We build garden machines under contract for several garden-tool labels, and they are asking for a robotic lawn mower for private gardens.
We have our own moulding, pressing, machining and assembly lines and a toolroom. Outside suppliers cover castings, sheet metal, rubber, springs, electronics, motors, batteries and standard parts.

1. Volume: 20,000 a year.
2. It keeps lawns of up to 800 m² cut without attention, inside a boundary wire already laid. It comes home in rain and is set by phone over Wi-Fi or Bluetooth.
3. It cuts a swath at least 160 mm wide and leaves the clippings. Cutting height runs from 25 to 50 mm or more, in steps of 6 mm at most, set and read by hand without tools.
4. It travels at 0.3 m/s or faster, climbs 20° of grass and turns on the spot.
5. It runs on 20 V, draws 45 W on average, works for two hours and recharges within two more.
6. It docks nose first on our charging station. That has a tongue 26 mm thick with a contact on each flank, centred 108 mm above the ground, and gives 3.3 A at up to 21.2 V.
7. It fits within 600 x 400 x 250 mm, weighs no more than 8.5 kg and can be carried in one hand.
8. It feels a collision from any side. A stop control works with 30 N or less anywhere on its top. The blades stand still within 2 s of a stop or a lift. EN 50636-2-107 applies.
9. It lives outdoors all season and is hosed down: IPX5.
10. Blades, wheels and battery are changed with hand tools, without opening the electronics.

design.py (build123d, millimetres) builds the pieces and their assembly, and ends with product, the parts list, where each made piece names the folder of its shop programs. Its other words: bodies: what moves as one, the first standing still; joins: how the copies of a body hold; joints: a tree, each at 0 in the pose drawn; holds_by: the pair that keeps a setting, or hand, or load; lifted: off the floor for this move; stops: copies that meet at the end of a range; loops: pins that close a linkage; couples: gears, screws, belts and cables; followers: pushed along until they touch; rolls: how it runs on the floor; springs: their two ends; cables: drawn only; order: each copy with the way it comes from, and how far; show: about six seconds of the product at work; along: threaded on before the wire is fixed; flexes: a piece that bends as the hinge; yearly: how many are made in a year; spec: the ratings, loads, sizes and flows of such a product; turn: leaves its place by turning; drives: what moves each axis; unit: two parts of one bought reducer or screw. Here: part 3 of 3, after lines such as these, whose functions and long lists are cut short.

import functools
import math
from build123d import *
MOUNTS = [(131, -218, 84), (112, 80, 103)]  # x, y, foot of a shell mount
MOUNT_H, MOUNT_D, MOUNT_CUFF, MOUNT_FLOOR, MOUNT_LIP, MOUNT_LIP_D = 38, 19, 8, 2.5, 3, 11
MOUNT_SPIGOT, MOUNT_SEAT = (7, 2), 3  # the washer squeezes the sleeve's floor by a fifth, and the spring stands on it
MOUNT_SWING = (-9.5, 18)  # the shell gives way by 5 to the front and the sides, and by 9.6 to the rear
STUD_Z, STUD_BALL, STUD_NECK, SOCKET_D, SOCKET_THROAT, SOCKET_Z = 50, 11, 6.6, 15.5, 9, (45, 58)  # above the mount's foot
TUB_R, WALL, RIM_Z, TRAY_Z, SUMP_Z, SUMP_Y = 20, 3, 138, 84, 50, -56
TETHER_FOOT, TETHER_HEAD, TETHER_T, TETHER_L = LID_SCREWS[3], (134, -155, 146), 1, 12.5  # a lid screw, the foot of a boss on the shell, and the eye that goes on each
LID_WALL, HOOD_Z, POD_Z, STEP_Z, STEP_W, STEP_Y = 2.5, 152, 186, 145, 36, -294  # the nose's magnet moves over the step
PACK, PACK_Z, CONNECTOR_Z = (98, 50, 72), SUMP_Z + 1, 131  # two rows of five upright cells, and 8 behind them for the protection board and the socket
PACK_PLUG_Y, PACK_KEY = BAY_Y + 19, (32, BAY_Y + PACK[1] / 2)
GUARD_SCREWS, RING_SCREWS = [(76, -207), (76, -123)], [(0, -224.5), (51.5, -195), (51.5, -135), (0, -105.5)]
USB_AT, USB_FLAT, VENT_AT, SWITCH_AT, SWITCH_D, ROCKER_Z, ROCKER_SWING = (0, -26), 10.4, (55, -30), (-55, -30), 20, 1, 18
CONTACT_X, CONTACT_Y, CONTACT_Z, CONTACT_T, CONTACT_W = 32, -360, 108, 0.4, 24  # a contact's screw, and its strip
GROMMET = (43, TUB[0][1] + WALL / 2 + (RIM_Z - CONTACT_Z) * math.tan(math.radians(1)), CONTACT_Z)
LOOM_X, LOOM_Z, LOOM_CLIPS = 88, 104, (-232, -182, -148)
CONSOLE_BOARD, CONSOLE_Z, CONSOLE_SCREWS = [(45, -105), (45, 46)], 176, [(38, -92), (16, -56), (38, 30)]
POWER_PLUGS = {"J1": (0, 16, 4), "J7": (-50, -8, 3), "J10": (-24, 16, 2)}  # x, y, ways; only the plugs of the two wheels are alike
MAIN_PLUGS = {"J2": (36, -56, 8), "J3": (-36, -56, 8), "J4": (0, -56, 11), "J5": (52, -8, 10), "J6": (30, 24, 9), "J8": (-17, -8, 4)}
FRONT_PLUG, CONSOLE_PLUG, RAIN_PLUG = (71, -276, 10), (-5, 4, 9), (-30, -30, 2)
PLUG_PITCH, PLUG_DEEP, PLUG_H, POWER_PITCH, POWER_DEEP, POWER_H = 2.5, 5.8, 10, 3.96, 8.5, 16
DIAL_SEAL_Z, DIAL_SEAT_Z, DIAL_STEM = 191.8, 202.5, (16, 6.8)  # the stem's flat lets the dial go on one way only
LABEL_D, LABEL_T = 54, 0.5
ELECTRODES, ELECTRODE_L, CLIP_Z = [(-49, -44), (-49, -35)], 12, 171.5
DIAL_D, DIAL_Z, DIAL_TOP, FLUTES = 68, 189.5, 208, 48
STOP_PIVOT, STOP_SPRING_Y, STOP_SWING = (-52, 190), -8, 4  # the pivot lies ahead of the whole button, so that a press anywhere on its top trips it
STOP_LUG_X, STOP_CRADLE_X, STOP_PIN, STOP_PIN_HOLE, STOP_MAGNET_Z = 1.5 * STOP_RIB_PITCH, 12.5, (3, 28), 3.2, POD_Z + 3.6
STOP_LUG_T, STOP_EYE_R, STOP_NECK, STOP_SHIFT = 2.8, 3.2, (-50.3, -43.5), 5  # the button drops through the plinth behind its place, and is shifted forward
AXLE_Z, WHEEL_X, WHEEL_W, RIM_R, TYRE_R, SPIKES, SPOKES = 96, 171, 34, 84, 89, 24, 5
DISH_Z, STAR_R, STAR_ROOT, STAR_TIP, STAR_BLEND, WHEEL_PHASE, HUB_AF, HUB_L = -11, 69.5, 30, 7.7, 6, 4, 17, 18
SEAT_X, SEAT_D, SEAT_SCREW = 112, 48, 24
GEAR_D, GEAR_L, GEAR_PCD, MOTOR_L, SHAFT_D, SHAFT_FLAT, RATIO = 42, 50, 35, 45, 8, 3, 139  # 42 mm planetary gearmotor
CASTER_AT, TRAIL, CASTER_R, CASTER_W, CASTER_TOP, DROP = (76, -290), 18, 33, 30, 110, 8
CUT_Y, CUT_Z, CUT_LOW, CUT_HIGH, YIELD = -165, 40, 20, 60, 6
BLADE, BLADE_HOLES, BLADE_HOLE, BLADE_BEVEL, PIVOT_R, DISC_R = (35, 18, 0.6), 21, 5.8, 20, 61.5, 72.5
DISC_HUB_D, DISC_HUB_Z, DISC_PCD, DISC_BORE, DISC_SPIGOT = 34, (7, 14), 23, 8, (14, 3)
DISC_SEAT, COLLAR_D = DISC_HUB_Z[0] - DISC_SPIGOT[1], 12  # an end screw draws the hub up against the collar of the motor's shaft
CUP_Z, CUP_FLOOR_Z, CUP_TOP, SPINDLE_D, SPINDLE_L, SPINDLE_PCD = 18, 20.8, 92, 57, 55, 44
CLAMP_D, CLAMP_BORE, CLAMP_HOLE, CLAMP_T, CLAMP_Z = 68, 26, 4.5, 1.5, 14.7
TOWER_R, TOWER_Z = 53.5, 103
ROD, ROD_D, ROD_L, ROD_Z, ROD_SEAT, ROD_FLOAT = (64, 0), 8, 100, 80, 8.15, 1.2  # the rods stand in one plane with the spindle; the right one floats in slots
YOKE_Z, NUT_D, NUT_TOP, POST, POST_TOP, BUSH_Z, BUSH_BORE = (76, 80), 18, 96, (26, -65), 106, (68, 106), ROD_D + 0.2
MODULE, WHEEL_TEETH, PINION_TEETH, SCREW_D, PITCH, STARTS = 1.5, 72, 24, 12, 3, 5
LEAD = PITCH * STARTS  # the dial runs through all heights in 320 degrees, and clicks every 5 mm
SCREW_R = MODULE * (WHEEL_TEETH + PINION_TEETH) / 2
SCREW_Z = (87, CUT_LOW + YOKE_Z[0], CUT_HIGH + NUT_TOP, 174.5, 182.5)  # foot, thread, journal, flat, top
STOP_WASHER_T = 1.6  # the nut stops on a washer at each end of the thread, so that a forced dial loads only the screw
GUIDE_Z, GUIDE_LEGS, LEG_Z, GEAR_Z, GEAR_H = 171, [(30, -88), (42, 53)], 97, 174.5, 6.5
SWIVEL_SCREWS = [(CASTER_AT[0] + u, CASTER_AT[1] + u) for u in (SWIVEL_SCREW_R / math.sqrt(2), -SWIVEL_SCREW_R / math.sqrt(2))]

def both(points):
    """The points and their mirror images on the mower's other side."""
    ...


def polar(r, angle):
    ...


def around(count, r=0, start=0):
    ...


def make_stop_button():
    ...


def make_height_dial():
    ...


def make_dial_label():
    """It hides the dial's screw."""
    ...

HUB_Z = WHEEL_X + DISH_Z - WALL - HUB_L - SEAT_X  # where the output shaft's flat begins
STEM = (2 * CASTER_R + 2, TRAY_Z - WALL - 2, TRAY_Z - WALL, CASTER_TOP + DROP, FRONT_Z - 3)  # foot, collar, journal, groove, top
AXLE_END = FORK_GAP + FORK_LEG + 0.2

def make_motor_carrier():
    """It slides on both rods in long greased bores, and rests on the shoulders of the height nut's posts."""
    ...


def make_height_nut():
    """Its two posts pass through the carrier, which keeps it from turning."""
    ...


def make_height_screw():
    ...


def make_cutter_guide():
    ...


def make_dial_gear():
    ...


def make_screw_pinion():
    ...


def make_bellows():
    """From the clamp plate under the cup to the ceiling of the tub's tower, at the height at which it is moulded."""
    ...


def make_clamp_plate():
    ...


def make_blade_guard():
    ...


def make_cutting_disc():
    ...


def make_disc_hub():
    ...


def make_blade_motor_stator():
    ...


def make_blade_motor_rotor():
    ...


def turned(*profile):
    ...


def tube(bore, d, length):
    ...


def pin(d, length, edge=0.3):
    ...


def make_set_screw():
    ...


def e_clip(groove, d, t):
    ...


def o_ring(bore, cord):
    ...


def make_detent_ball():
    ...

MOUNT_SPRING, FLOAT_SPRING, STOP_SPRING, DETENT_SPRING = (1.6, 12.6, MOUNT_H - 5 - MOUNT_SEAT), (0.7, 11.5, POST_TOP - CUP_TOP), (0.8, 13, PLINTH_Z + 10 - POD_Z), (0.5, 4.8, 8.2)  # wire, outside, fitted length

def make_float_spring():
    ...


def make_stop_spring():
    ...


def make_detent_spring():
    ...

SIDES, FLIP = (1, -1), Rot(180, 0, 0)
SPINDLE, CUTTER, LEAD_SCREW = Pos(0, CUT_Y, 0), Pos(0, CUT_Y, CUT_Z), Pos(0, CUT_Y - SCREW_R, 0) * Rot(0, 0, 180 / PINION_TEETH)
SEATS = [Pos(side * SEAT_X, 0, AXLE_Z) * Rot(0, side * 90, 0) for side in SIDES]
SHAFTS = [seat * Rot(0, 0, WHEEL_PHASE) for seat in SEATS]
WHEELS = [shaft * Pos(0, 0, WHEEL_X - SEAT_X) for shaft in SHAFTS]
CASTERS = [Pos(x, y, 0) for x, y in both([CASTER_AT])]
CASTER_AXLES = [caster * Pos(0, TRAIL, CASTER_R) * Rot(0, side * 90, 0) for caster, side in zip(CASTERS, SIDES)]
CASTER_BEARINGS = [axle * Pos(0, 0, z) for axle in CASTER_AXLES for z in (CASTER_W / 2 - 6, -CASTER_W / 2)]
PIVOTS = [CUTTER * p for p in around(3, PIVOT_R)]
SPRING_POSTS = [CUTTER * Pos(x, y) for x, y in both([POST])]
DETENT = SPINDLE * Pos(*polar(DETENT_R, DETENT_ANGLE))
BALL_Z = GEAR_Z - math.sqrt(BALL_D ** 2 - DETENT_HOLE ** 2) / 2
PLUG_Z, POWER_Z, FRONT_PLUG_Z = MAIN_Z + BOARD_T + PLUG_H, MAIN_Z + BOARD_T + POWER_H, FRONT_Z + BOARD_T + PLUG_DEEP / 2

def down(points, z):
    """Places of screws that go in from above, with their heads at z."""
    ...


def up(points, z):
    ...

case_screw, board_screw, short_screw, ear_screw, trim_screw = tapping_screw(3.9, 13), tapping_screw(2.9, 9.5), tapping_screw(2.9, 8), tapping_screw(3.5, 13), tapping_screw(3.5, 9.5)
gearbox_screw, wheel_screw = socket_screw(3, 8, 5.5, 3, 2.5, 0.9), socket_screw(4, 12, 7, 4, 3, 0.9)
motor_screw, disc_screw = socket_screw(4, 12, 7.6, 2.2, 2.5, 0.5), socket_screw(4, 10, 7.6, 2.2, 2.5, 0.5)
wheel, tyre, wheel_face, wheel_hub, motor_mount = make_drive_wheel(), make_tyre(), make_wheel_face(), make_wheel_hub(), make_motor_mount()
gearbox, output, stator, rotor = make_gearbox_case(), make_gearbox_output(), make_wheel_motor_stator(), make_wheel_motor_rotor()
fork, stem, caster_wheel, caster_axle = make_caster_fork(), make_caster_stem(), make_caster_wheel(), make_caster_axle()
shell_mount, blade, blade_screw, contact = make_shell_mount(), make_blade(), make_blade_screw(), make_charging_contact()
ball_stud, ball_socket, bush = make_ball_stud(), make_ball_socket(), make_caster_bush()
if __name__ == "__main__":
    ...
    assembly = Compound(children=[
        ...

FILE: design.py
        *[Pos(x, y, CLIP_Z) * turned((0, 0), (1.2, 0), (2, 3), (2, 10), (1.48, 10), (1.48, 4.5), (0, 4.5)) for x, y in ELECTRODES],  # Electrode clip
        Location() * make_stop_button(),  # Stop button-1
        Pos(-STOP_PIN[1] / 2, *STOP_PIVOT) * Rot(0, 90, 0) * pin(*STOP_PIN),  # Stop pin-1
        Pos(0, STOP_SPRING_Y, POD_Z) * make_stop_spring(),  # Stop spring-1
        Pos(0, STOP_SPRING_Y, STOP_MAGNET_Z) * pin(6, 3, 0.2),  # Stop magnet-1
        SPINDLE * Pos(0, 0, DIAL_Z) * make_height_dial(),  # Height dial-1
        SPINDLE * Pos(0, 0, DIAL_SEAT_Z + 2) * board_screw,  # Dial screw-1
        SPINDLE * Pos(0, 0, DIAL_TOP - LABEL_T) * make_dial_label(),  # Dial label-1
        SPINDLE * Pos(0, 0, DIAL_SEAL_Z) * o_ring(17, 2),  # Dial seal-1
        SPINDLE * make_dial_gear(),  # Dial gear-1
        LEAD_SCREW * make_screw_pinion(),  # Screw pinion-1
        LEAD_SCREW * make_height_screw(),  # Height screw-1
        LEAD_SCREW * Pos(0, 0, SCREW_Z[1] - STOP_WASHER_T) * tube(6.4, 18, STOP_WASHER_T),  # Low stop washer-1
        LEAD_SCREW * Pos(0, 0, SCREW_Z[1] - STOP_WASHER_T - 0.7) * e_clip(5, 11, 0.7),  # Low stop clip-1
        LEAD_SCREW * Pos(0, 0, SCREW_Z[2]) * tube(8.4, 16, STOP_WASHER_T),  # High stop washer-1
        LEAD_SCREW * Pos(0, 0, SCREW_Z[2] + STOP_WASHER_T) * e_clip(7, 14, 0.9),  # High stop clip-1
        DETENT * Pos(0, 0, BALL_Z) * make_detent_ball(),  # Detent ball-1
        DETENT * Pos(0, 0, GUIDE_Z - 8) * make_detent_spring(),  # Detent spring-1
        SPINDLE * make_cutter_guide(),  # Cutter guide-1
        *[SPINDLE * p * case_screw for p in down(both(GUIDE_LEGS), LEG_Z + WALL)],  # Guide screw
        *[SPINDLE * p * pin(ROD_D, ROD_L, 0.8) for p in down(both([ROD]), ROD_Z)],  # Guide rod
        CUTTER * make_height_nut(),  # Height nut-1
        *[p * Pos(0, 0, CUP_TOP) * make_float_spring() for p in SPRING_POSTS],  # Float spring
        *[p * Pos(0, 0, POST_TOP) * tube(4.3, 16, 1) for p in SPRING_POSTS],  # Spring washer
        *[p * Pos(0, 0, POST_TOP + 1) * case_screw for p in SPRING_POSTS],  # Spring screw
        CUTTER * make_motor_carrier(),  # Motor carrier-1
        CUTTER * make_blade_motor_stator(),  # Blade motor stator-1
        CUTTER * make_blade_motor_rotor(),  # Blade motor rotor-1
        CUTTER * Pos(0, 0, CUP_FLOOR_Z - 0.6) * o_ring(52, 1.5),  # Motor seal-1
        SPINDLE * make_bellows(),  # Bellows-1
        CUTTER * Pos(0, 0, CLAMP_Z) * make_clamp_plate(),  # Clamp plate-1
        *[CUTTER * p * Pos(0, 0, CLAMP_Z) * FLIP * motor_screw for p in around(4, SPINDLE_PCD / 2, 45)],  # Motor screw
        SPINDLE * make_blade_guard(),  # Blade guard-1
        *[p * case_screw for p in up(both(GUARD_SCREWS), TRAY_Z - WALL)],  # Guard screw
        *[p * board_screw for p in up(both(RING_SCREWS), TRAY_Z - WALL)],  # Ring screw
        CUTTER * make_disc_hub(),  # Disc hub-1
        CUTTER * Pos(15.5, 0, sum(DISC_HUB_Z) / 2) * Rot(0, 90, 0) * make_set_screw(),  # Set screw-1
        CUTTER * Pos(0, 0, DISC_SEAT - 1) * tube(4.3, 12, 1),  # Hub washer-1
        CUTTER * Pos(0, 0, DISC_SEAT - 1) * FLIP * disc_screw,  # Hub screw-1
        CUTTER * make_cutting_disc(),  # Cutting disc-1
        *[CUTTER * p * Pos(0, 0, DISC_HUB_Z[0] - 3) * FLIP * disc_screw for p in around(3, DISC_PCD / 2, 60)],  # Disc screw
        *[p * Pos(0, 0, 1.2) * FLIP * turned((2, 0), (2.5, 0), (2.5, -6), (2, -6)) for p in PIVOTS],  # Blade insert
        *[p * Pos(BLADE_HOLES / 2, 0) * blade for p in PIVOTS],  # Blade
        *[p * blade_screw for p in PIVOTS],  # Blade screw
        *[p * motor_mount for p in SEATS],  # Motor mount
        *[p * Pos(0, 0, -0.75) * o_ring(SEAT_D, 2) for p in SEATS],  # Mount seal
        *[p * Pos(u * SEAT_SCREW, v * SEAT_SCREW, WALL) * case_screw for p in SEATS for u in SIDES for v in SIDES],  # Mount screw
        *[p * gearbox for p in SEATS],  # Gearbox case
        *[p * output for p in SHAFTS],  # Gearbox output
        *[p * stator for p in SEATS],  # Wheel motor stator
        *[p * rotor for p in SEATS],  # Wheel motor rotor
        *[p * q * Pos(0, 0, WALL) * gearbox_screw for p in SEATS for q in around(4, GEAR_PCD / 2)],  # Gearbox screw
        *[p * q * Pos(0, 0, 0.4) * o_ring(3, 1) for p in SEATS for q in around(4, GEAR_PCD / 2)],  # Screw seal
        *[p * Pos(0, 0, 11) * tube(12.5, 22, 7) for p in SEATS],  # Axle bearing outer
        *[p * Pos(0, 0, 11) * tube(8, 12.5, 7) for p in SEATS],  # Axle bearing inner
        *[p * Pos(0, 0, 18) * turned((4, 2), (9, 2), (9, 0), (11.15, 0), (11.15, 7), (4, 7)) for p in SEATS],  # Shaft seal
        *[p * Pos(0, 0, HUB_Z) * wheel_hub for p in SHAFTS],  # Wheel hub
        *[p * wheel for p in WHEELS],  # Drive wheel
        *[p * tyre for p in WHEELS],  # Tyre
        *[p * Pos(0, 0, DISH_Z) * tube(4.3, 16, 1) for p in WHEELS],  # Wheel washer
        *[p * Pos(0, 0, DISH_Z + 1) * wheel_screw for p in WHEELS],  # Wheel screw
        *[p * wheel_face for p in WHEELS],  # Wheel face
        *[p * Rot(0, 0, side * 45) * bush for p, side in zip(CASTERS, SIDES)],  # Caster bush
        *[p * case_screw for p in up(both(SWIVEL_SCREWS), TRAY_Z - WALL)],  # Bush screw
        *[p * stem for p in CASTERS],  # Caster stem
        *[p * Pos(0, 0, STEM[3]) * e_clip(7, 14, 0.9) for p in CASTERS],  # Stem clip
        *[p * Pos(0, 0, STEM[4] - 3) * pin(5, 3, 0.2) for p in CASTERS],  # Lift magnet
        *[p * fork for p in CASTERS],  # Caster fork
        *[p * caster_axle for p in CASTER_AXLES],  # Caster axle
        *[p * Pos(0, 0, AXLE_END) * e_clip(5, 11, 0.7) for p in CASTER_AXLES],  # Axle clip
        *[p * Pos(0, 0, z) * tube(6.4, 12, 1.6) for p in CASTER_AXLES for z in (CASTER_W / 2, -CASTER_W / 2 - 1.6)],  # Caster washer
        *[p * tube(6, 10.2, 6) for p in CASTER_BEARINGS],  # Caster bearing inner
        *[p * tube(10.2, 19, 6) for p in CASTER_BEARINGS],  # Caster bearing outer
        *[p * caster_wheel for p in CASTER_AXLES],  # Caster wheel
    ])


# ---------------------------------------------------------------- product

def copies(name, *numbers):
    return [f"{name}-{k}" for k in numbers]


def first(name, count):
    return copies(name, *range(1, count + 1))


def step(names, way, travel=40):
    return {"put": [names] if isinstance(names, str) else names, "from": way, "travel": travel}


def made(name, material, finish, **more):
    return {name: {"folder": name.lower().replace(" ", "_"), "material": material, "finish": finish, **more}}


def tapped(d, pitch, places, z0, z1):
    return [{"male": False, "d": d, "pitch": pitch, "from": [*p, z0], "to": [*p, z1]} for p in places]


def lead(d, *through):
    return {"d": d, "finish": "black rubber", "through": [list(p) if isinstance(p[0], str) else ["chassis", *p] for p in through]}

UP, DOWN, AHEAD, ASTERN = [0, 0, 1], [0, 0, -1], [0, -1, 0], [0, 1, 0]
CLIP_WAY = [*polar(-1, 180 / PINION_TEETH), 0]
MAIN_SOCKETS = [f"{name} plug-1" for name in ("Battery", "Dock", "Switch", "Blade", "Front", "Console", "USB")] + first("Wheel plug", 2)
MAIN_SWITCH = "sealed round rocker switch M20 x 1 with gasket, 24 V 10 A, IP65"
HANDS, STUDS = [(1, "left", 1), (2, "right", -1)], list(enumerate(both(MOUNTS), 1))
BLACK, GEARMOTOR, SPINDLE_MOTOR = "#1c1c1e plastic", "brushless motor 42 mm, 20 V 18 W, Hall sensors, with metal planetary gearing 139:1", "brushless motor 57 mm, 20 V 50 W 2800 rpm, Hall sensors, sealed ball bearings and shaft seal"


def into_plug(name, x):
    """The end of a lead that climbs the main board's front edge at x and drops into a plug."""
    (u, v, _), top = (MAIN_PLUGS[name], PLUG_Z) if name in MAIN_PLUGS else (POWER_PLUGS[name], POWER_Z)
    return [([x, -84, 130], UP), ([(x + u) / 2, -68, PLUG_Z + 15], ASTERN), *([([u, v - 14, top + 12], ASTERN)] if v > -40 else []), ([u, v, top], DOWN)]


def along_side(side, name):
    """A loom through the clips on one side of the tub."""
    return [*(([side * LOOM_X, y, LOOM_Z], ASTERN) for y in LOOM_CLIPS), ([side * 68, -98, 108], [-side * 0.7, 0.7, 0.2]), *into_plug(name, side * 52)]


def from_contact(side):
    """A charging lead, from its ring terminal round the tower and through its grommet, then across to the right side."""
    x, y, z = GROMMET
    return [([side * (CONTACT_X + 10), CONTACT_Y - 2, z], [side, 0, 0]), ([side * 49, -353, z], ASTERN), ([side * x, y - 6, z], ASTERN), ([side * x, y + 4, z], ASTERN), ([side * 31, -317, z], [-side, 0.5, 0]),
            ([-25 + 3 * side, -293, z], [-0.2 - 0.3 * (side > 0), 1, 0]), ([-39, -267, z], [-0.7, 0.7, 0]), ([-72, -256, 106], [-1, 0.3, 0])]


def drive_steps(k, hand, side):
    """The bearing goes on after the gearbox, under a sleeve that bears on both its rings; the seal goes on last, over a thimble on the shaft."""
    out, inward = [side, 0, 0], [-side, 0, 0]
    return [{"group": f"{hand} drive", "steps": [{"put": copies("Motor mount", k)}, step(copies("Screw seal", *range(4 * k - 3, 4 * k + 1)), inward),
                                                 step([f"{n}-{k}" for n in ("Gearbox case", "Gearbox output", "Wheel motor stator", "Wheel motor rotor")], inward, 70), step(copies("Gearbox screw", *range(4 * k - 3, 4 * k + 1)), out),
                                                 step(copies("Axle bearing outer", k) + copies("Axle bearing inner", k), out, 50), step(copies("Shaft seal", k), out), step(copies("Mount seal", k), inward, 110)]},
            step(f"@{hand} drive", out, 120), step(copies("Mount screw", *range(4 * k - 3, 4 * k + 1)), out)]


def wheel_steps(k, hand, side):
    out = [side, 0, 0]
    return [step(copies("Wheel hub", k), out), {"group": f"{hand} tyre", "steps": [{"put": copies("Drive wheel", k)}, {"put": copies("Tyre", k), "in_place": "poured"}]},  # the tyre is moulded onto the rim
            step(f"@{hand} tyre", out, 60), step(copies("Wheel washer", k), out), step(copies("Wheel screw", k), out), step(copies("Wheel face", k), out)]


def caster_steps(k, hand, side):
    out, inward, near, far = [side, 0, 0], [-side, 0, 0], 2 * k - 1, 2 * k
    return [{"group": f"{hand} roller", "steps": [{"put": copies("Caster wheel", k)}, step(copies("Caster bearing outer", near) + copies("Caster bearing inner", near), out),
                                                  step(copies("Caster bearing outer", far) + copies("Caster bearing inner", far), inward)]},
            {"group": f"{hand} caster", "steps": [{"put": copies("Caster fork", k)}, step(f"@{hand} roller", DOWN, 60),
                                                  step(copies("Caster washer", near, far), DOWN), step(copies("Caster axle", k), inward, 60), step(copies("Axle clip", k), [0, 0, side], 15)]},
            {"group": f"{hand} swivel", "steps": [{"put": copies("Caster bush", k)}, step(copies("Caster stem", k), DOWN, 60), step(copies("Stem clip", k), [-1, 0, 0], 15), step(copies("Lift magnet", k), UP)]},
            step(f"@{hand} swivel", DOWN, 60), step(copies("Bush screw", k, k + 2), DOWN), step(f"@{hand} caster", DOWN, 60)]


product = {
    "name": "APP robotic lawn mower",
    "yearly": 20000,
    "pieces": {
        **made("Chassis tub", "PP-GF30", BLACK), **made("Chassis lid", "ABS", BLACK), **made("Lower shell", "PP", "#232224 plastic"), **made("Upper cover", "ASA", "#5b5b60 plastic"),
        **made("Console surround", "ASA", "#35333a plastic"), **made("Rear panel", "ASA", "#3a393c plastic"), **made("Shell mount", "rubber EPDM", "black rubber"),
        **made("Ball stud", "acetal (POM)", BLACK), **made("Ball socket", "rubber EPDM", "black rubber"),
        **made("Rear handle", "PP-GF30", BLACK), **made("Battery hatch", "ABS", BLACK), **made("Hatch gasket", "foam", "black rubber"), **made("Battery pad", "foam", "dark grey foam"),
        **made("Contact holder", "PA6-GF30", BLACK), **made("Charging contact", "phosphor bronze", "nickel", flexible=True),
        **made("Main board", "FR4", "green"), **made("Front board", "FR4", "green"), **made("Console board", "FR4", "green"),
        **made("Console panel", "ASA", "#26252b plastic"), **made("Display window", "PC", "clear"), **made("Key mat", "silicone", "#4a4950 plastic"), **made("Rain electrode", "stainless steel 304", "stainless steel"),
        **made("Stop button", "ASA", "#d22a22 plastic"), **made("Height dial", "ASA", "#f57a22 plastic"), **made("Dial label", "PC", "#f57a22 plastic"),
        **made("Dial gear", "acetal (POM)", "white plastic"), **made("Screw pinion", "PA6", "ivory plastic"), **made("Cutter guide", "PP-GF30", BLACK), **made("Motor carrier", "acetal (POM)", BLACK),
        **made("Height screw", "stainless steel 304", "stainless steel", threads=[{"male": True, "d": SCREW_D, "pitch": PITCH, "from": [0, 0, SCREW_Z[1]], "to": [0, 0, SCREW_Z[2]]}]),
        **made("Height nut", "acetal (POM)", "white plastic", threads=tapped(SCREW_D, PITCH, [(0, -SCREW_R)], YOKE_Z[0], NUT_TOP)),
        **made("Bellows", "rubber EPDM", "black rubber"), **made("Clamp plate", "galvanised steel DX51D", "zinc steel"), **made("Blade guard", "PP-GF30", BLACK),
        **made("Disc hub", "aluminium 6061-T6", "aluminium"), **made("Cutting disc", "PA6-GF30", BLACK), **made("Blade", "stainless steel 420", "stainless steel"), **made("Blade screw", "stainless steel 304", "stainless steel"),
        **made("Motor mount", "PA6-GF30", BLACK), **made("Wheel hub", "sintered stainless steel", "steel"), **made("Drive wheel", "PP", "#262527 plastic"), **made("Tyre", "TPE", "#1e1d1e plastic"), **made("Wheel face", "PP", "#262527 plastic"),
        **made("Caster bush", "acetal (POM)", BLACK), **made("Caster fork", "PA6-GF30", BLACK), **made("Caster wheel", "PP", BLACK), **made("Caster stem", "stainless steel 304", "stainless steel"), **made("Caster axle", "stainless steel 304", "stainless steel"),
        **{k: v for name in ("Mount", "Float", "Stop", "Detent") for k, v in made(f"{name} spring", "stainless steel 304", "stainless steel").items()},
        **{f"{name} screw": {"bought": "TAPPING 3.9x13", "finish": "stainless steel"} for name in ("Lid", "Handle", "Hatch", "Holder", "Guide", "Spring", "Guard", "Mount", "Bush", "Sleeve", "Tether")},
        **{name: {"bought": size, "finish": "stainless steel"} for name, size in {
            "Trim screw": "TAPPING 3.5x9.5", "Surround screw": "TAPPING 3.5x13", "Magnet screw": "TAPPING 2.9x9.5", "Contact screw": "TAPPING 2.9x9.5", "Board screw": "TAPPING 2.9x9.5", "Ring screw": "TAPPING 2.9x9.5",
            "Dial screw": "TAPPING 2.9x9.5", "Console screw": "TAPPING 2.9x8", "Connector screw": "TAPPING 2.9x8", "Gearbox screw": "ISO4762 M3x8 with locking patch",
            "Wheel screw": "ISO4762 M4x12 with locking patch", "Motor screw": "ISO7380 M4x12 with locking patch", "Disc screw": "ISO7380 M4x10 with locking patch", "Hub screw": "ISO7380 M4x10 with locking patch",
            "Set screw": "ISO4026 M4x12 with locking patch", "Stop pin": "ISO2338 3x28",
            "Stem clip": "DIN6799 7", "Axle clip": "DIN6799 5",
            "Low stop clip": "DIN6799 5", "High stop clip": "DIN6799 7", "Low stop washer": "wide washer 6.4 x 18 x 1.6", "High stop washer": "ISO7089 M8",
            "Detent ball": "BALL 5", "Spring washer": "wide washer 4.3 x 16 x 1", "Wheel washer": "wide washer 4.3 x 16 x 1", "Sleeve washer": "wide washer 4.3 x 12 x 1", "Hub washer": "wide washer 4.3 x 12 x 1"}.items()},
        **{name: {"bought": size} for name, size in {
            "Blade insert": "INSERT M4x6", "Caster washer": "NYLON M6", "Dial seal": "ORING 17x2", "Mount seal": "ORING 48x2", "Motor seal": "ORING 52x1.5", "Screw seal": "ORING 3x1", "Stop magnet": "MAGNET 6x3", "Lift magnet": "MAGNET 5x3"}.items()},
        **{name: {"bought": f"BEARING {size} 2RS", "material": "steel", "finish": "steel", "grams": grams} for name, size, grams in (
            ("Axle bearing outer", 608, 8), ("Axle bearing inner", 608, 4), ("Caster bearing outer", 626, 5), ("Caster bearing inner", 626, 3))},
        "Guide rod": {"bought": "ground linear shaft 8 h7 x 100, length within 0.1, chamfered", "material": "stainless steel 304", "finish": "stainless steel", "grams": 40},
        "Bump magnet": {"bought": "ring magnet 12 x 3.2 x 3", "material": "steel", "finish": "nickel", "grams": 2.4},
        "Lid seal": {"bought": "endless seal of closed-cell EPDM sponge cord 3.5", "material": "foam", "finish": "black rubber", "grams": 6},
        "Shaft seal": {"bought": "radial shaft seal 8 x 22 x 7", "material": "rubber NBR", "finish": "black rubber", "grams": 4},
        "Grommet": {"bought": "grommet for a 7 hole and a 2 lead", "material": "rubber EPDM", "finish": "black rubber", "grams": 0.4},
        "Battery pack": {"bought": "lithium-ion battery pack 20 V 5 Ah, 5S2P 18650, with protection board, fuse, thermistor and pull loop", "material": "ABS", "finish": "#2a4f9a plastic", "grams": 600},
        "Battery connector": {"bought": "blade connector, 4 poles, 15 A", "material": "PA6", "finish": BLACK, "grams": 8},
        "USB socket": {"bought": "sealed USB-A panel socket M22 x 1 with gasket and rubber cap, IP67", "material": "PA6", "finish": BLACK, "grams": 15, "threads": [{"male": True, "d": 22, "pitch": 1, "from": [0, 0, 0], "to": [0, 0, 10]}]},
        "USB nut": {"bought": "panel nut M22 x 1", "material": "PA6", "finish": BLACK, "grams": 2, "threads": tapped(22, 1, [(0, 0)], 0, 5)},
        "Vent": {"bought": "membrane vent M12 x 1.5 with O-ring, IP67", "material": "PA6", "finish": BLACK, "grams": 2, "threads": [{"male": True, "d": 12, "pitch": 1.5, "from": [0, 0, 0], "to": [0, 0, 10]}]},
        "Vent nut": {"bought": "panel nut M12 x 1.5", "material": "PA6", "finish": BLACK, "grams": 1, "threads": tapped(12, 1.5, [(0, 0)], 0, 5)},
        "Display": {"bought": "backlit LCD module 50 x 22, I2C, 3.3 V", "material": "glass", "finish": "black", "grams": 9},
        **{f"{name} plug": {"bought": f"JST XH plug and socket, {ways} ways at 2.5, 3 A a way", "material": "PA6", "finish": "white plastic", "grams": 0.3 * ways}
           for name, ways in (("Rain", 2), ("USB", 4), ("Wheel", 8), ("Console", 9), ("Front", 10), ("Blade", 11))},
        "Angled plug": {"bought": "JST XH plug and side-entry socket, 10 ways at 2.5, 3 A a way", "material": "PA6", "finish": "white plastic", "grams": 3},
        **{f"{name} plug": {"bought": f"JST VH plug and socket, {ways} ways at 3.96, 10 A a way", "material": "PA6", "finish": "white plastic", "grams": 0.75 * ways} for name, ways in (("Switch", 2), ("Dock", 3), ("Battery", 4))},
        "Ring terminal": {"bought": "crimp ring terminal M3 for 1 mm2, tinned", "material": "copper", "finish": "nickel", "grams": 0.5},
        "Tether eye": {"bought": "tether of stainless steel rope 1.5, coated to 2, 40 free length, with a crimped ring eye for M4 at each end", "material": "stainless steel 304", "finish": "stainless steel", "grams": 1},
        "Electrode clip": {"bought": "crimp spring clip terminal for a 3 mm pin, tinned", "material": "phosphor bronze", "finish": "nickel", "grams": 0.4},
        "Switch case": {"bought": MAIN_SWITCH, "material": "PA6", "finish": BLACK, "grams": 6, "threads": [{"male": True, "d": SWITCH_D, "pitch": 1, "from": [0, 0, 0], "to": [0, 0, 10]}]},
        "Switch rocker": {"bought": MAIN_SWITCH, "material": "PA6", "finish": BLACK, "grams": 1},
        "Switch nut": {"bought": "panel nut M20 x 1", "material": "PA6", "finish": BLACK, "grams": 2, "threads": tapped(SWITCH_D, 1, [(0, 0)], 0, 5)},
        "Gearbox case": {"bought": GEARMOTOR, "material": "steel", "finish": "steel", "grams": 270, "threads": tapped(3, 0.5, [polar(GEAR_PCD / 2, 90 * k) for k in range(4)], 0, -7)},
        "Gearbox output": {"bought": GEARMOTOR, "material": "steel", "finish": "steel", "grams": 60, "threads": tapped(4, 0.7, [(0, 0)], HUB_Z + HUB_L - 0.5, HUB_Z + HUB_L - 12.5)},
        "Wheel motor stator": {"bought": GEARMOTOR, "material": "steel", "finish": "zinc steel", "grams": 160},
        "Wheel motor rotor": {"bought": GEARMOTOR, "material": "steel", "finish": "steel", "grams": 55},
        "Blade motor stator": {"bought": SPINDLE_MOTOR, "material": "steel", "finish": "zinc steel", "grams": 380, "threads": tapped(4, 0.7, [polar(SPINDLE_PCD / 2, 45 + 90 * k) for k in range(4)], CUP_FLOOR_Z, CUP_FLOOR_Z + 8)},
        "Blade motor rotor": {"bought": SPINDLE_MOTOR, "material": "steel", "finish": "steel", "grams": 150, "threads": tapped(4, 0.7, [(0, 0)], DISC_SEAT + 0.5, DISC_SEAT + 11.5)},
    },
    "bodies": {
        "chassis": ["Chassis tub-1"],
        "shell": ["Lower shell-1", "Upper cover-1", "Console surround-1", "Rear panel-1", *first("Bump magnet", 2), *first("Magnet screw", 2), *first("Trim screw", 6), *first("Surround screw", 4), *first("Ball socket", 4),
                  *copies("Tether eye", 3, 4), *first("Tether screw", 2)],
        **{f"stud {k}": copies("Ball stud", k) for k, _ in STUDS},
        **{f"{hand} wheel": [f"{n}-{k}" for n in ("Gearbox output", "Axle bearing inner", "Wheel hub", "Drive wheel", "Tyre", "Wheel washer", "Wheel screw", "Wheel face")] for k, hand, _ in HANDS},
        **{f"{hand} rotor": copies("Wheel motor rotor", k) for k, hand, _ in HANDS},
        **{f"{hand} fork": [f"{n}-{k}" for n in ("Caster fork", "Caster stem", "Stem clip", "Lift magnet", "Caster axle", "Axle clip")] + copies("Caster washer", 2 * k - 1, 2 * k) + copies("Caster bearing inner", 2 * k - 1, 2 * k) for k, hand, _ in HANDS},
        **{f"{hand} roller": copies("Caster wheel", k) + copies("Caster bearing outer", 2 * k - 1, 2 * k) for k, hand, _ in HANDS},
        "dial": ["Dial gear-1", "Height dial-1", "Dial seal-1", "Dial screw-1", "Dial label-1"],
        "screw": ["Height screw-1", "Screw pinion-1", "Low stop washer-1", "Low stop clip-1", "High stop washer-1", "High stop clip-1"],
        "ball": ["Detent ball-1"],
        "nut": ["Height nut-1", *first("Spring washer", 2), *first("Spring screw", 2), *first("Float spring", 2)],
        "carrier": ["Motor carrier-1", "Blade motor stator-1", "Motor seal-1", "Clamp plate-1", *first("Motor screw", 4)],
        "disc": ["Blade motor rotor-1", "Disc hub-1", "Set screw-1", "Hub washer-1", "Hub screw-1", "Cutting disc-1", *first("Disc screw", 3), *first("Blade insert", 3), *first("Blade screw", 3)],
        **{f"blade {k}": copies("Blade", k) for k in (1, 2, 3)},
        "button": ["Stop button-1", "Stop magnet-1"],
        "rocker": ["Switch rocker-1"],
    },
    "joins": [
        *[[f"{a}-{k}", f"{b}-{k}", how] for k in (1, 2) for a, b, how in (
            ("Axle bearing outer", "Motor mount", "press"), ("Shaft seal", "Motor mount", "press"), ("Axle bearing inner", "Gearbox output", "press"), ("Tyre", "Drive wheel", "overmould"), ("Wheel face", "Drive wheel", "snap"),
            ("Caster stem", "Caster fork", "press"), ("Caster axle", "Caster fork", "press"), ("Lift magnet", "Caster stem", "glue"), ("Stem clip", "Caster stem", "snap"), ("Axle clip", "Caster axle", "snap"))],
        *[[f"Caster bearing outer-{k}", f"Caster wheel-{(k + 1) // 2}", "press"] for k in range(1, 5)],
        *[[name, "Chassis tub-1", "snap"] for name in first("Grommet", 2)],
        *[[name, "Height screw-1", "snap"] for name in ("Low stop clip-1", "High stop clip-1")],
        *[[name, "Cutting disc-1", "press"] for name in first("Blade insert", 3)],  # knurled, and melted in
        *[[f"Blade screw-{k}", f"Blade insert-{k}", "glue"] for k in (1, 2, 3)],  # thread-locking compound, which a key breaks loose
        *[join for k in (1, 2) for join in ([f"Rain electrode-{k}", "Chassis lid-1", "glue"], [f"Electrode clip-{k}", f"Rain electrode-{k}", "clamp"])],
        *[join for k, _ in STUDS for join in ([f"Shell mount-{k}", f"Ball stud-{k}", "snap"], [f"Ball socket-{k}", "Lower shell-1", "press"])],
        *[[name, "Main board-1", "solder"] for name in MAIN_SOCKETS],  # each is a soldered socket and its plug, drawn as one
        *[[name, "Console board-1", "solder"] for name in ("Console plug-2", "Rain plug-1", "Display-1")], ["Angled plug-1", "Front board-1", "solder"],
        ["Console panel-1", "Chassis lid-1", "glue"], ["Display window-1", "Chassis lid-1", "glue"], ["Battery pad-1", "Battery hatch-1", "glue"], ["Hatch gasket-1", "Battery hatch-1", "glue"],
        ["Stop magnet-1", "Stop button-1", "glue"], ["Dial label-1", "Height dial-1", "glue"],
        ["Screw pinion-1", "Height screw-1", "press"],  # a light push onto the flat, which drives it; the lid keeps it on
    ],
    "joints": [
        *[{"name": f"{hand} wheel", "type": "hinge", "on": "chassis", "moves": f"{hand} wheel", "at": [side * (SEAT_X + 14), 0, AXLE_Z], "axis": [1, 0, 0]} for _, hand, side in HANDS],
        *[{"name": f"{hand} rotor", "type": "hinge", "on": "chassis", "moves": f"{hand} rotor", "at": [side * (SEAT_X - GEAR_L), 0, AXLE_Z], "axis": [1, 0, 0]} for _, hand, side in HANDS],
        *[{"name": f"{hand} caster", "type": "turn-slide", "on": "chassis", "moves": f"{hand} fork", "at": [side * CASTER_AT[0], CASTER_AT[1], TRAY_Z], "axis": UP, "range": {"slide": [-DROP, 0], "turn": [-180, 180]}, "lifted": True, "holds_by": "load"} for _, hand, side in HANDS],
        *[{"name": f"{hand} roller", "type": "hinge", "on": f"{hand} fork", "moves": f"{hand} roller", "at": [side * CASTER_AT[0], CASTER_AT[1] + TRAIL, CASTER_R], "axis": [1, 0, 0]} for _, hand, side in HANDS],
        {"name": "dial", "type": "hinge", "on": "chassis", "moves": "dial", "at": [0, CUT_Y, GEAR_Z], "axis": UP, "range": [(z - CUT_Z) / LEAD * 360 * PINION_TEETH / WHEEL_TEETH for z in (CUT_LOW, CUT_HIGH)], "holds_by": ["Detent ball-1", "Dial gear-1"]},
        {"name": "screw", "type": "hinge", "on": "chassis", "moves": "screw", "at": [0, CUT_Y - SCREW_R, GUIDE_Z], "axis": UP},
        {"name": "detent", "type": "slide", "on": "chassis", "moves": "ball", "at": [*list(DETENT.position)[:2], BALL_Z], "axis": UP, "range": [-1, 0]},
        {"name": "cutting height", "type": "slide", "on": "chassis", "moves": "nut", "at": [0, CUT_Y - SCREW_R, CUT_Z + YOKE_Z[0]], "axis": UP, "range": [CUT_LOW - CUT_Z, CUT_HIGH - CUT_Z]},
        {"name": "cutter float", "type": "slide", "on": "nut", "moves": "carrier", "at": [0, CUT_Y, CUT_Z + CUP_TOP], "axis": UP, "range": [0, YIELD]},
        {"name": "disc", "type": "hinge", "on": "carrier", "moves": "disc", "at": [0, CUT_Y, CUT_Z + CUP_FLOOR_Z], "axis": UP},
        *[{"name": f"blade {k + 1}", "type": "hinge", "on": "disc", "moves": f"blade {k + 1}", "at": list(p.position), "axis": UP} for k, p in enumerate(PIVOTS)],
        {"name": "stop", "type": "hinge", "on": "chassis", "moves": "button", "at": [0, *STOP_PIVOT], "axis": [-1, 0, 0], "range": [0, STOP_SWING]},
        {"name": "main switch", "type": "hinge", "on": "chassis", "moves": "rocker", "at": [*SWITCH_AT, SUMP_Z + ROCKER_Z], "axis": [1, 0, 0], "range": [0, ROCKER_SWING], "holds_by": ["Switch rocker-1", "Switch case-1"]},
        *[{"name": "bump" if k == 1 else f"mount {k}", "type": "hinge", "on": "chassis", "moves": f"stud {k}", "at": [x, y, z + MOUNT_H / 2], "axis": [-1, 0, 0], "range": list(MOUNT_SWING), "flexes": f"Shell mount-{k}"}
          for k, (x, y, z) in STUDS],  # the mounts bend to the sides as well
        {"name": "shell", "type": "ball", "on": "stud 1", "moves": "shell", "at": [*MOUNTS[0][:2], MOUNTS[0][2] + STUD_Z], "axis": UP, "range": [-MOUNT_SWING[1], MOUNT_SWING[1]]},
    ],
    "loops": [{"between": [f"stud {k}", "shell"], "type": "ball", "at": [x, y, z + STUD_Z], "axis": UP} for k, (x, y, z) in STUDS[1:]],
    "stops": [{"joint": "cutting height", "at": CUT_LOW - CUT_Z, "between": ["Height nut-1", "Low stop washer-1"]}, {"joint": "cutting height", "at": CUT_HIGH - CUT_Z, "between": ["Height nut-1", "High stop washer-1"]},
              {"joint": "cutter float", "at": 0, "between": ["Motor carrier-1", "Height nut-1"]}, {"joint": "cutter float", "at": YIELD, "between": ["Motor carrier-1", "Spring washer-1"]},
              {"joint": "bump", "at": MOUNT_SWING[1], "between": ["Lower shell-1", "Chassis tub-1"]},
              *[{"joint": "stop", "at": at, "between": ["Stop button-1", "Console panel-1"]} for at in (0, STOP_SWING)],
              *[{"joint": f"{hand} caster.slide", "at": at, "between": [f"{name}-{k}", f"Caster bush-{k}"]} for k, hand, _ in HANDS for at, name in ((0, "Caster stem"), (-DROP, "Stem clip"))]],
    "couples": [*[{"follows": f"{hand} rotor", "drive": f"{hand} wheel", "ratio": RATIO, "between": [f"Wheel motor rotor-{k}", f"Gearbox output-{k}"], "unit": True} for k, hand, _ in HANDS],
                {"follows": "screw", "drive": "dial", "ratio": -WHEEL_TEETH / PINION_TEETH, "between": ["Screw pinion-1", "Dial gear-1"]},
                {"follows": "cutting height", "drive": "screw", "ratio": -LEAD / 360, "starts": STARTS, "between": ["Height nut-1", "Height screw-1"]}],
    "followers": [{"joint": "detent", "between": ["Detent ball-1", "Dial gear-1"], "toward": 1}],
    "drives": [*[{"joint": f"{hand} wheel", "by": [f"Wheel motor stator-{k}", f"Wheel motor rotor-{k}"], "rated": 2.5, "peak": 4.5, "speed": 209} for k, hand, _ in HANDS],
               {"joint": "disc", "by": ["Blade motor stator-1", "Blade motor rotor-1"], "rated": 0.15, "peak": 0.19, "speed": 16800}],
    "rolls": {"along": AHEAD, "wheels": [["left wheel", "Tyre-1"], ["right wheel", "Tyre-2"], ["left roller", "Caster wheel-1"], ["right roller", "Caster wheel-2"]]},
    "springs": [*[{"copy": f"Mount spring-{k}", "from": ["chassis", [x, y, z + MOUNT_SEAT]], "to": [f"stud {k}", [x, y, z + MOUNT_SEAT + MOUNT_SPRING[2]]]} for k, (x, y, z) in STUDS],
                {"copy": "Bellows-1", "from": ["carrier", [0, CUT_Y, CUT_Z + CLAMP_Z + CLAMP_T]], "to": ["chassis", [0, CUT_Y, TOWER_Z]]},  # a seal that folds as the cutter rises, and no spring
                *[{"copy": f"Float spring-{k + 1}", "from": ["carrier", list((p * Pos(0, 0, CUP_TOP)).position)], "to": ["nut", list((p * Pos(0, 0, POST_TOP)).position)]} for k, p in enumerate(SPRING_POSTS)],
                {"copy": "Stop spring-1", "from": ["chassis", [0, STOP_SPRING_Y, POD_Z]], "to": ["button", [0, STOP_SPRING_Y, POD_Z + STOP_SPRING[2]]]},
                {"copy": "Detent spring-1", "from": ["chassis", list((DETENT * Pos(0, 0, GUIDE_Z - 8)).position)], "to": ["ball", list((DETENT * Pos(0, 0, GUIDE_Z - 8 + DETENT_SPRING[2])).position)]}],
    # Rails: the pack gives 20 V (21 V full) at J1 of the main board, through a 7.5 A fuse and the main switch at J10. Switched off, nothing but its own protection board draws on it.
    # The dock's charger gives 3.3 A, up to 21.2 V, from the two contacts through J7, a diode, a charge switch and a shunt. The switch is off unless the controller holds it on, which it does
    # between 0 and 45 C until the current has fallen to 0.25 A; the diode leaves the contacts dead off the dock.
    # From the pack or the dock a converter makes 5 V, 3 A (motors' Hall sensors, buzzer, USB at J8), and from that a regulator 3.3 V, 0.8 A (controller, radio, tilt sensor, J5, J6).
    # Left wheel, right wheel and blade motor (1.8, 1.8 and 3 A at the peak) each have an 8 A bridge that chops there, and one lead for phases and Hall sensors at J2, J3 and J4.
    # The stop button, a lost or reversed magnet, a dead sensor and a loss of power each clear a latch on the console board, which only the start key sets; a second sensor lets the controller check the first.
    # While the latch is clear or its lead is off, gates short both wheel motors and put the blade's bridge to sleep. Whenever that sleeps, three resistors brake the blade with 2.8 A, in 1.5 s.
    # Display, keys, latch, the tail's collision sensor and the rain electrodes reach J6 from the console board; both boundary coils, both lift sensors and the nose's collision sensor reach J5 from the front board.
    "cables": [
        lead(3.5, ([0, PACK_PLUG_Y, CONNECTOR_Z + 2], UP), ([0, 57, 144.5], AHEAD), ([0, 29, POWER_Z + 12], AHEAD), ([*POWER_PLUGS["J1"][:2], POWER_Z], DOWN)),
        *[lead(2.4, ([SWITCH_AT[0] + u, SWITCH_AT[1], SUMP_Z + 24], UP), ([SWITCH_AT[0] + u + 6, -50, 100], [0.1, -1, 0.5]), *into_plug("J10", -44 + u / 2)) for u in (-3.5, 3.5)],
        *[lead(4, ([side * 24, -GEAR_D / 2, AXLE_Z], AHEAD), ([side * 30, -58, 102], [0, -1, 0.3]), *into_plug(name, side * 34)) for side, name in ((1, "J2"), (-1, "J3"))],
        lead(4, ("carrier", [0, CUT_Y + 12, CUT_Z + CUP_FLOOR_Z + SPINDLE_L], UP), ("carrier", [0, CUT_Y + 34, CUT_Z + CUP_TOP + 5], ASTERN), ([0, -99, 114], ASTERN), *into_plug("J4", 0)),
        lead(3.5, ([FRONT_PLUG[0], FRONT_PLUG[1] + PLUG_H, FRONT_PLUG_Z], ASTERN), ([81, -250, 118], [0.3, 0.6, -0.8]), *along_side(1, "J5")),
        *[lead(2, *from_contact(side), *along_side(-1, "J7")) for side in SIDES],
        lead(3, ([*USB_AT, SUMP_Z + 18], UP), ([-15, -56, 100], [-0.2, -1, 0.5]), *into_plug("J8", -17)),
        lead(3, ([*MAIN_PLUGS["J6"][:2], PLUG_Z], UP), *(([x, y, (PLUG_Z + CONSOLE_Z - PLUG_H) / 2], way) for x, y, way in ((31, 13, AHEAD), (38, -28, AHEAD), (17, -46, [-1, 0, 0]), (-4, -28, ASTERN), (-5, -7, ASTERN))),
             ([*CONSOLE_PLUG[:2], CONSOLE_Z - PLUG_H], UP)),  # a service loop lets the lid rise by 100 before it is unplugged
        *[lead(1.2, ([x, y, CLIP_Z], DOWN), ([x + 9, (y + RAIN_PLUG[1]) / 2, 159], [1, 0.3, 0]), ([*RAIN_PLUG[:2], CONSOLE_Z - PLUG_H], UP)) for x, y in ELECTRODES],
        *[lead(2, ([side * TETHER_FOOT[0], TETHER_FOOT[1] - TETHER_L, RIM_Z + WALL + 2], AHEAD), ([side * 123.5, -182, 143.5], [side, 0, 0]),
               ("shell", [side * TETHER_HEAD[0], TETHER_HEAD[1] - TETHER_L, TETHER_HEAD[2] - 2], ASTERN)) for side in SIDES],  # no leads, but the ropes of the shell's tethers
    ],
    "order": [
        {"put": ["Chassis tub-1"]}, step(first("Guide rod", 2), UP), step("Battery connector-1", UP), step(first("Connector screw", 2), UP),
        step(["USB socket-1", "Vent-1"], DOWN), step(["Switch case-1", "Switch rocker-1"], DOWN), step(["USB nut-1", "Vent nut-1", "Switch nut-1"], UP),
        step(first("Grommet", 2), ASTERN, 10),  # they come on the charging leads, whose ring terminals pass out through the holes first
        {"group": "lift", "steps": [{"put": ["Height nut-1"]}, step("Height screw-1", UP, 60), step("Low stop washer-1", DOWN), step("Low stop clip-1", CLIP_WAY, 15), step("High stop washer-1", UP), step("High stop clip-1", CLIP_WAY, 15),
                                    step("Motor carrier-1", UP, 120), step("Motor seal-1", UP, 90), step(first("Float spring", 2), UP), step(first("Spring washer", 2), UP), step(first("Spring screw", 2), UP)]},
        step("@lift", UP, 130), step(["Blade motor stator-1", "Blade motor rotor-1"], UP, 100), step("Bellows-1", DOWN, 60), step("Clamp plate-1", DOWN), step(first("Motor screw", 4), DOWN),
        step("Blade guard-1", DOWN, 60), step(first("Guard screw", 4) + first("Ring screw", 6), DOWN), step("Cutter guide-1", UP, 90), step(first("Guide screw", 4), UP, 90),
        step("Detent spring-1", UP), step("Detent ball-1", UP), step("Dial gear-1", UP), step("Dial seal-1", UP), step("Screw pinion-1", UP),  # meshed with the nut in mid travel and the stem's flat to the left
        *[s for hand in HANDS for s in drive_steps(*hand) + caster_steps(*hand)],
        {"group": "holder", "steps": [{"put": ["Contact holder-1"]}, step(first("Charging contact", 2), UP)]},
        step("@holder", DOWN, 50), step(first("Holder screw", 2), DOWN), step(first("Ring terminal", 2), AHEAD), step(first("Contact screw", 2), AHEAD),
        {"group": "main", "steps": [{"put": ["Main board-1"]}, step(MAIN_SOCKETS, UP)]}, step("@main", UP),
        {"group": "front", "steps": [{"put": ["Front board-1"]}, step("Angled plug-1", UP)]}, step("@front", UP), step(first("Board screw", 12), UP),
        {"group": "console", "steps": [{"put": ["Console board-1"]}, step("Display-1", UP), step(["Console plug-2", "Rain plug-1"], DOWN)]},
        {"group": "button", "steps": [{"put": ["Stop button-1"]}, step("Stop magnet-1", DOWN)]},
        {"group": "panel", "steps": [{"put": ["Console panel-1"]}, {"put": ["@button"], "path": [[0, STOP_SHIFT, 0], [0, 0, 40]]}, {"put": ["Stop pin-1"], "path": [[24, 0, 0], [0, 0, -20]]}]},
        {"group": "lid", "steps": [{"put": ["Chassis lid-1"]}, step(["Display window-1", "Key mat-1", "Stop spring-1"], UP), step("@panel", UP), step(first("Rain electrode", 2), UP),
                                   step("@console", DOWN, 60), step(first("Console screw", 6), DOWN), step(first("Electrode clip", 2), DOWN)]},
        step("Lid seal-1", UP), step("@lid", UP, 90), step(first("Tether eye", 2), UP), step(first("Lid screw", 14), UP), step("Height dial-1", UP), step("Dial screw-1", UP), step("Dial label-1", UP),
        step("Battery pack-1", DOWN, 80),
        {"group": "hatch", "steps": [{"put": ["Battery hatch-1"]}, step(["Battery pad-1", "Hatch gasket-1"], UP)]}, step("@hatch", DOWN), step(first("Hatch screw", 6), DOWN),
        step("Rear handle-1", DOWN, 80), step(first("Handle screw", 4), DOWN),
        {"group": "hub", "steps": [{"put": ["Disc hub-1"]}, step("Set screw-1", [1, 0, 0], 20)]}, step("@hub", DOWN), step("Hub washer-1", DOWN), step("Hub screw-1", DOWN),
        {"group": "disc", "steps": [{"put": ["Cutting disc-1"]}, step(first("Blade insert", 3), DOWN), step(first("Blade", 3), DOWN), step(first("Blade screw", 3), DOWN)]}, step("@disc", DOWN), step(first("Disc screw", 3), DOWN),
        *[s for hand in HANDS for s in wheel_steps(*hand)],
        step(first("Shell mount", 4), UP, 70), step(first("Sleeve washer", 4), UP, 70), step(first("Sleeve screw", 4), UP, 70), step(first("Mount spring", 4), UP, 70), step(first("Ball stud", 4), UP, 70),
        {"group": "shell", "steps": [{"put": ["Lower shell-1"]}, step(first("Bump magnet", 2) + first("Ball socket", 4), DOWN), step(first("Magnet screw", 2), DOWN),
                                     step(["Upper cover-1", "Rear panel-1"], UP, 130), step(first("Trim screw", 6), DOWN), step("Console surround-1", DOWN, 180), step(first("Surround screw", 4), DOWN)]},
        step("@shell", UP, 200), step(copies("Tether eye", 3, 4), DOWN), step(first("Tether screw", 2), DOWN),
    ],
    "show": [{"move": {"dial": -120}, "seconds": 1.2}, {"move": {"roll": 450, "disc": -5400}, "seconds": 2.4, "steady": True}, {"move": {"bump": MOUNT_SWING[1]}, "seconds": 0.2},
             {"move": {"roll": 250, "disc": -8280, "bump": 0, "left caster.turn": 170, "right caster.turn": 170}, "seconds": 1.3}, {"move": {"stop": STOP_SWING}, "seconds": 0.3}, {"move": {"stop": 0, "dial": 80}, "seconds": 1}],
    "spec": {"size": [360, 530, 225], "grams": 7400, "volts": 20, "watts": 45, "ip": 5, "run_hours": 2},  # IPX5: jets of water, and no rating for dust
}
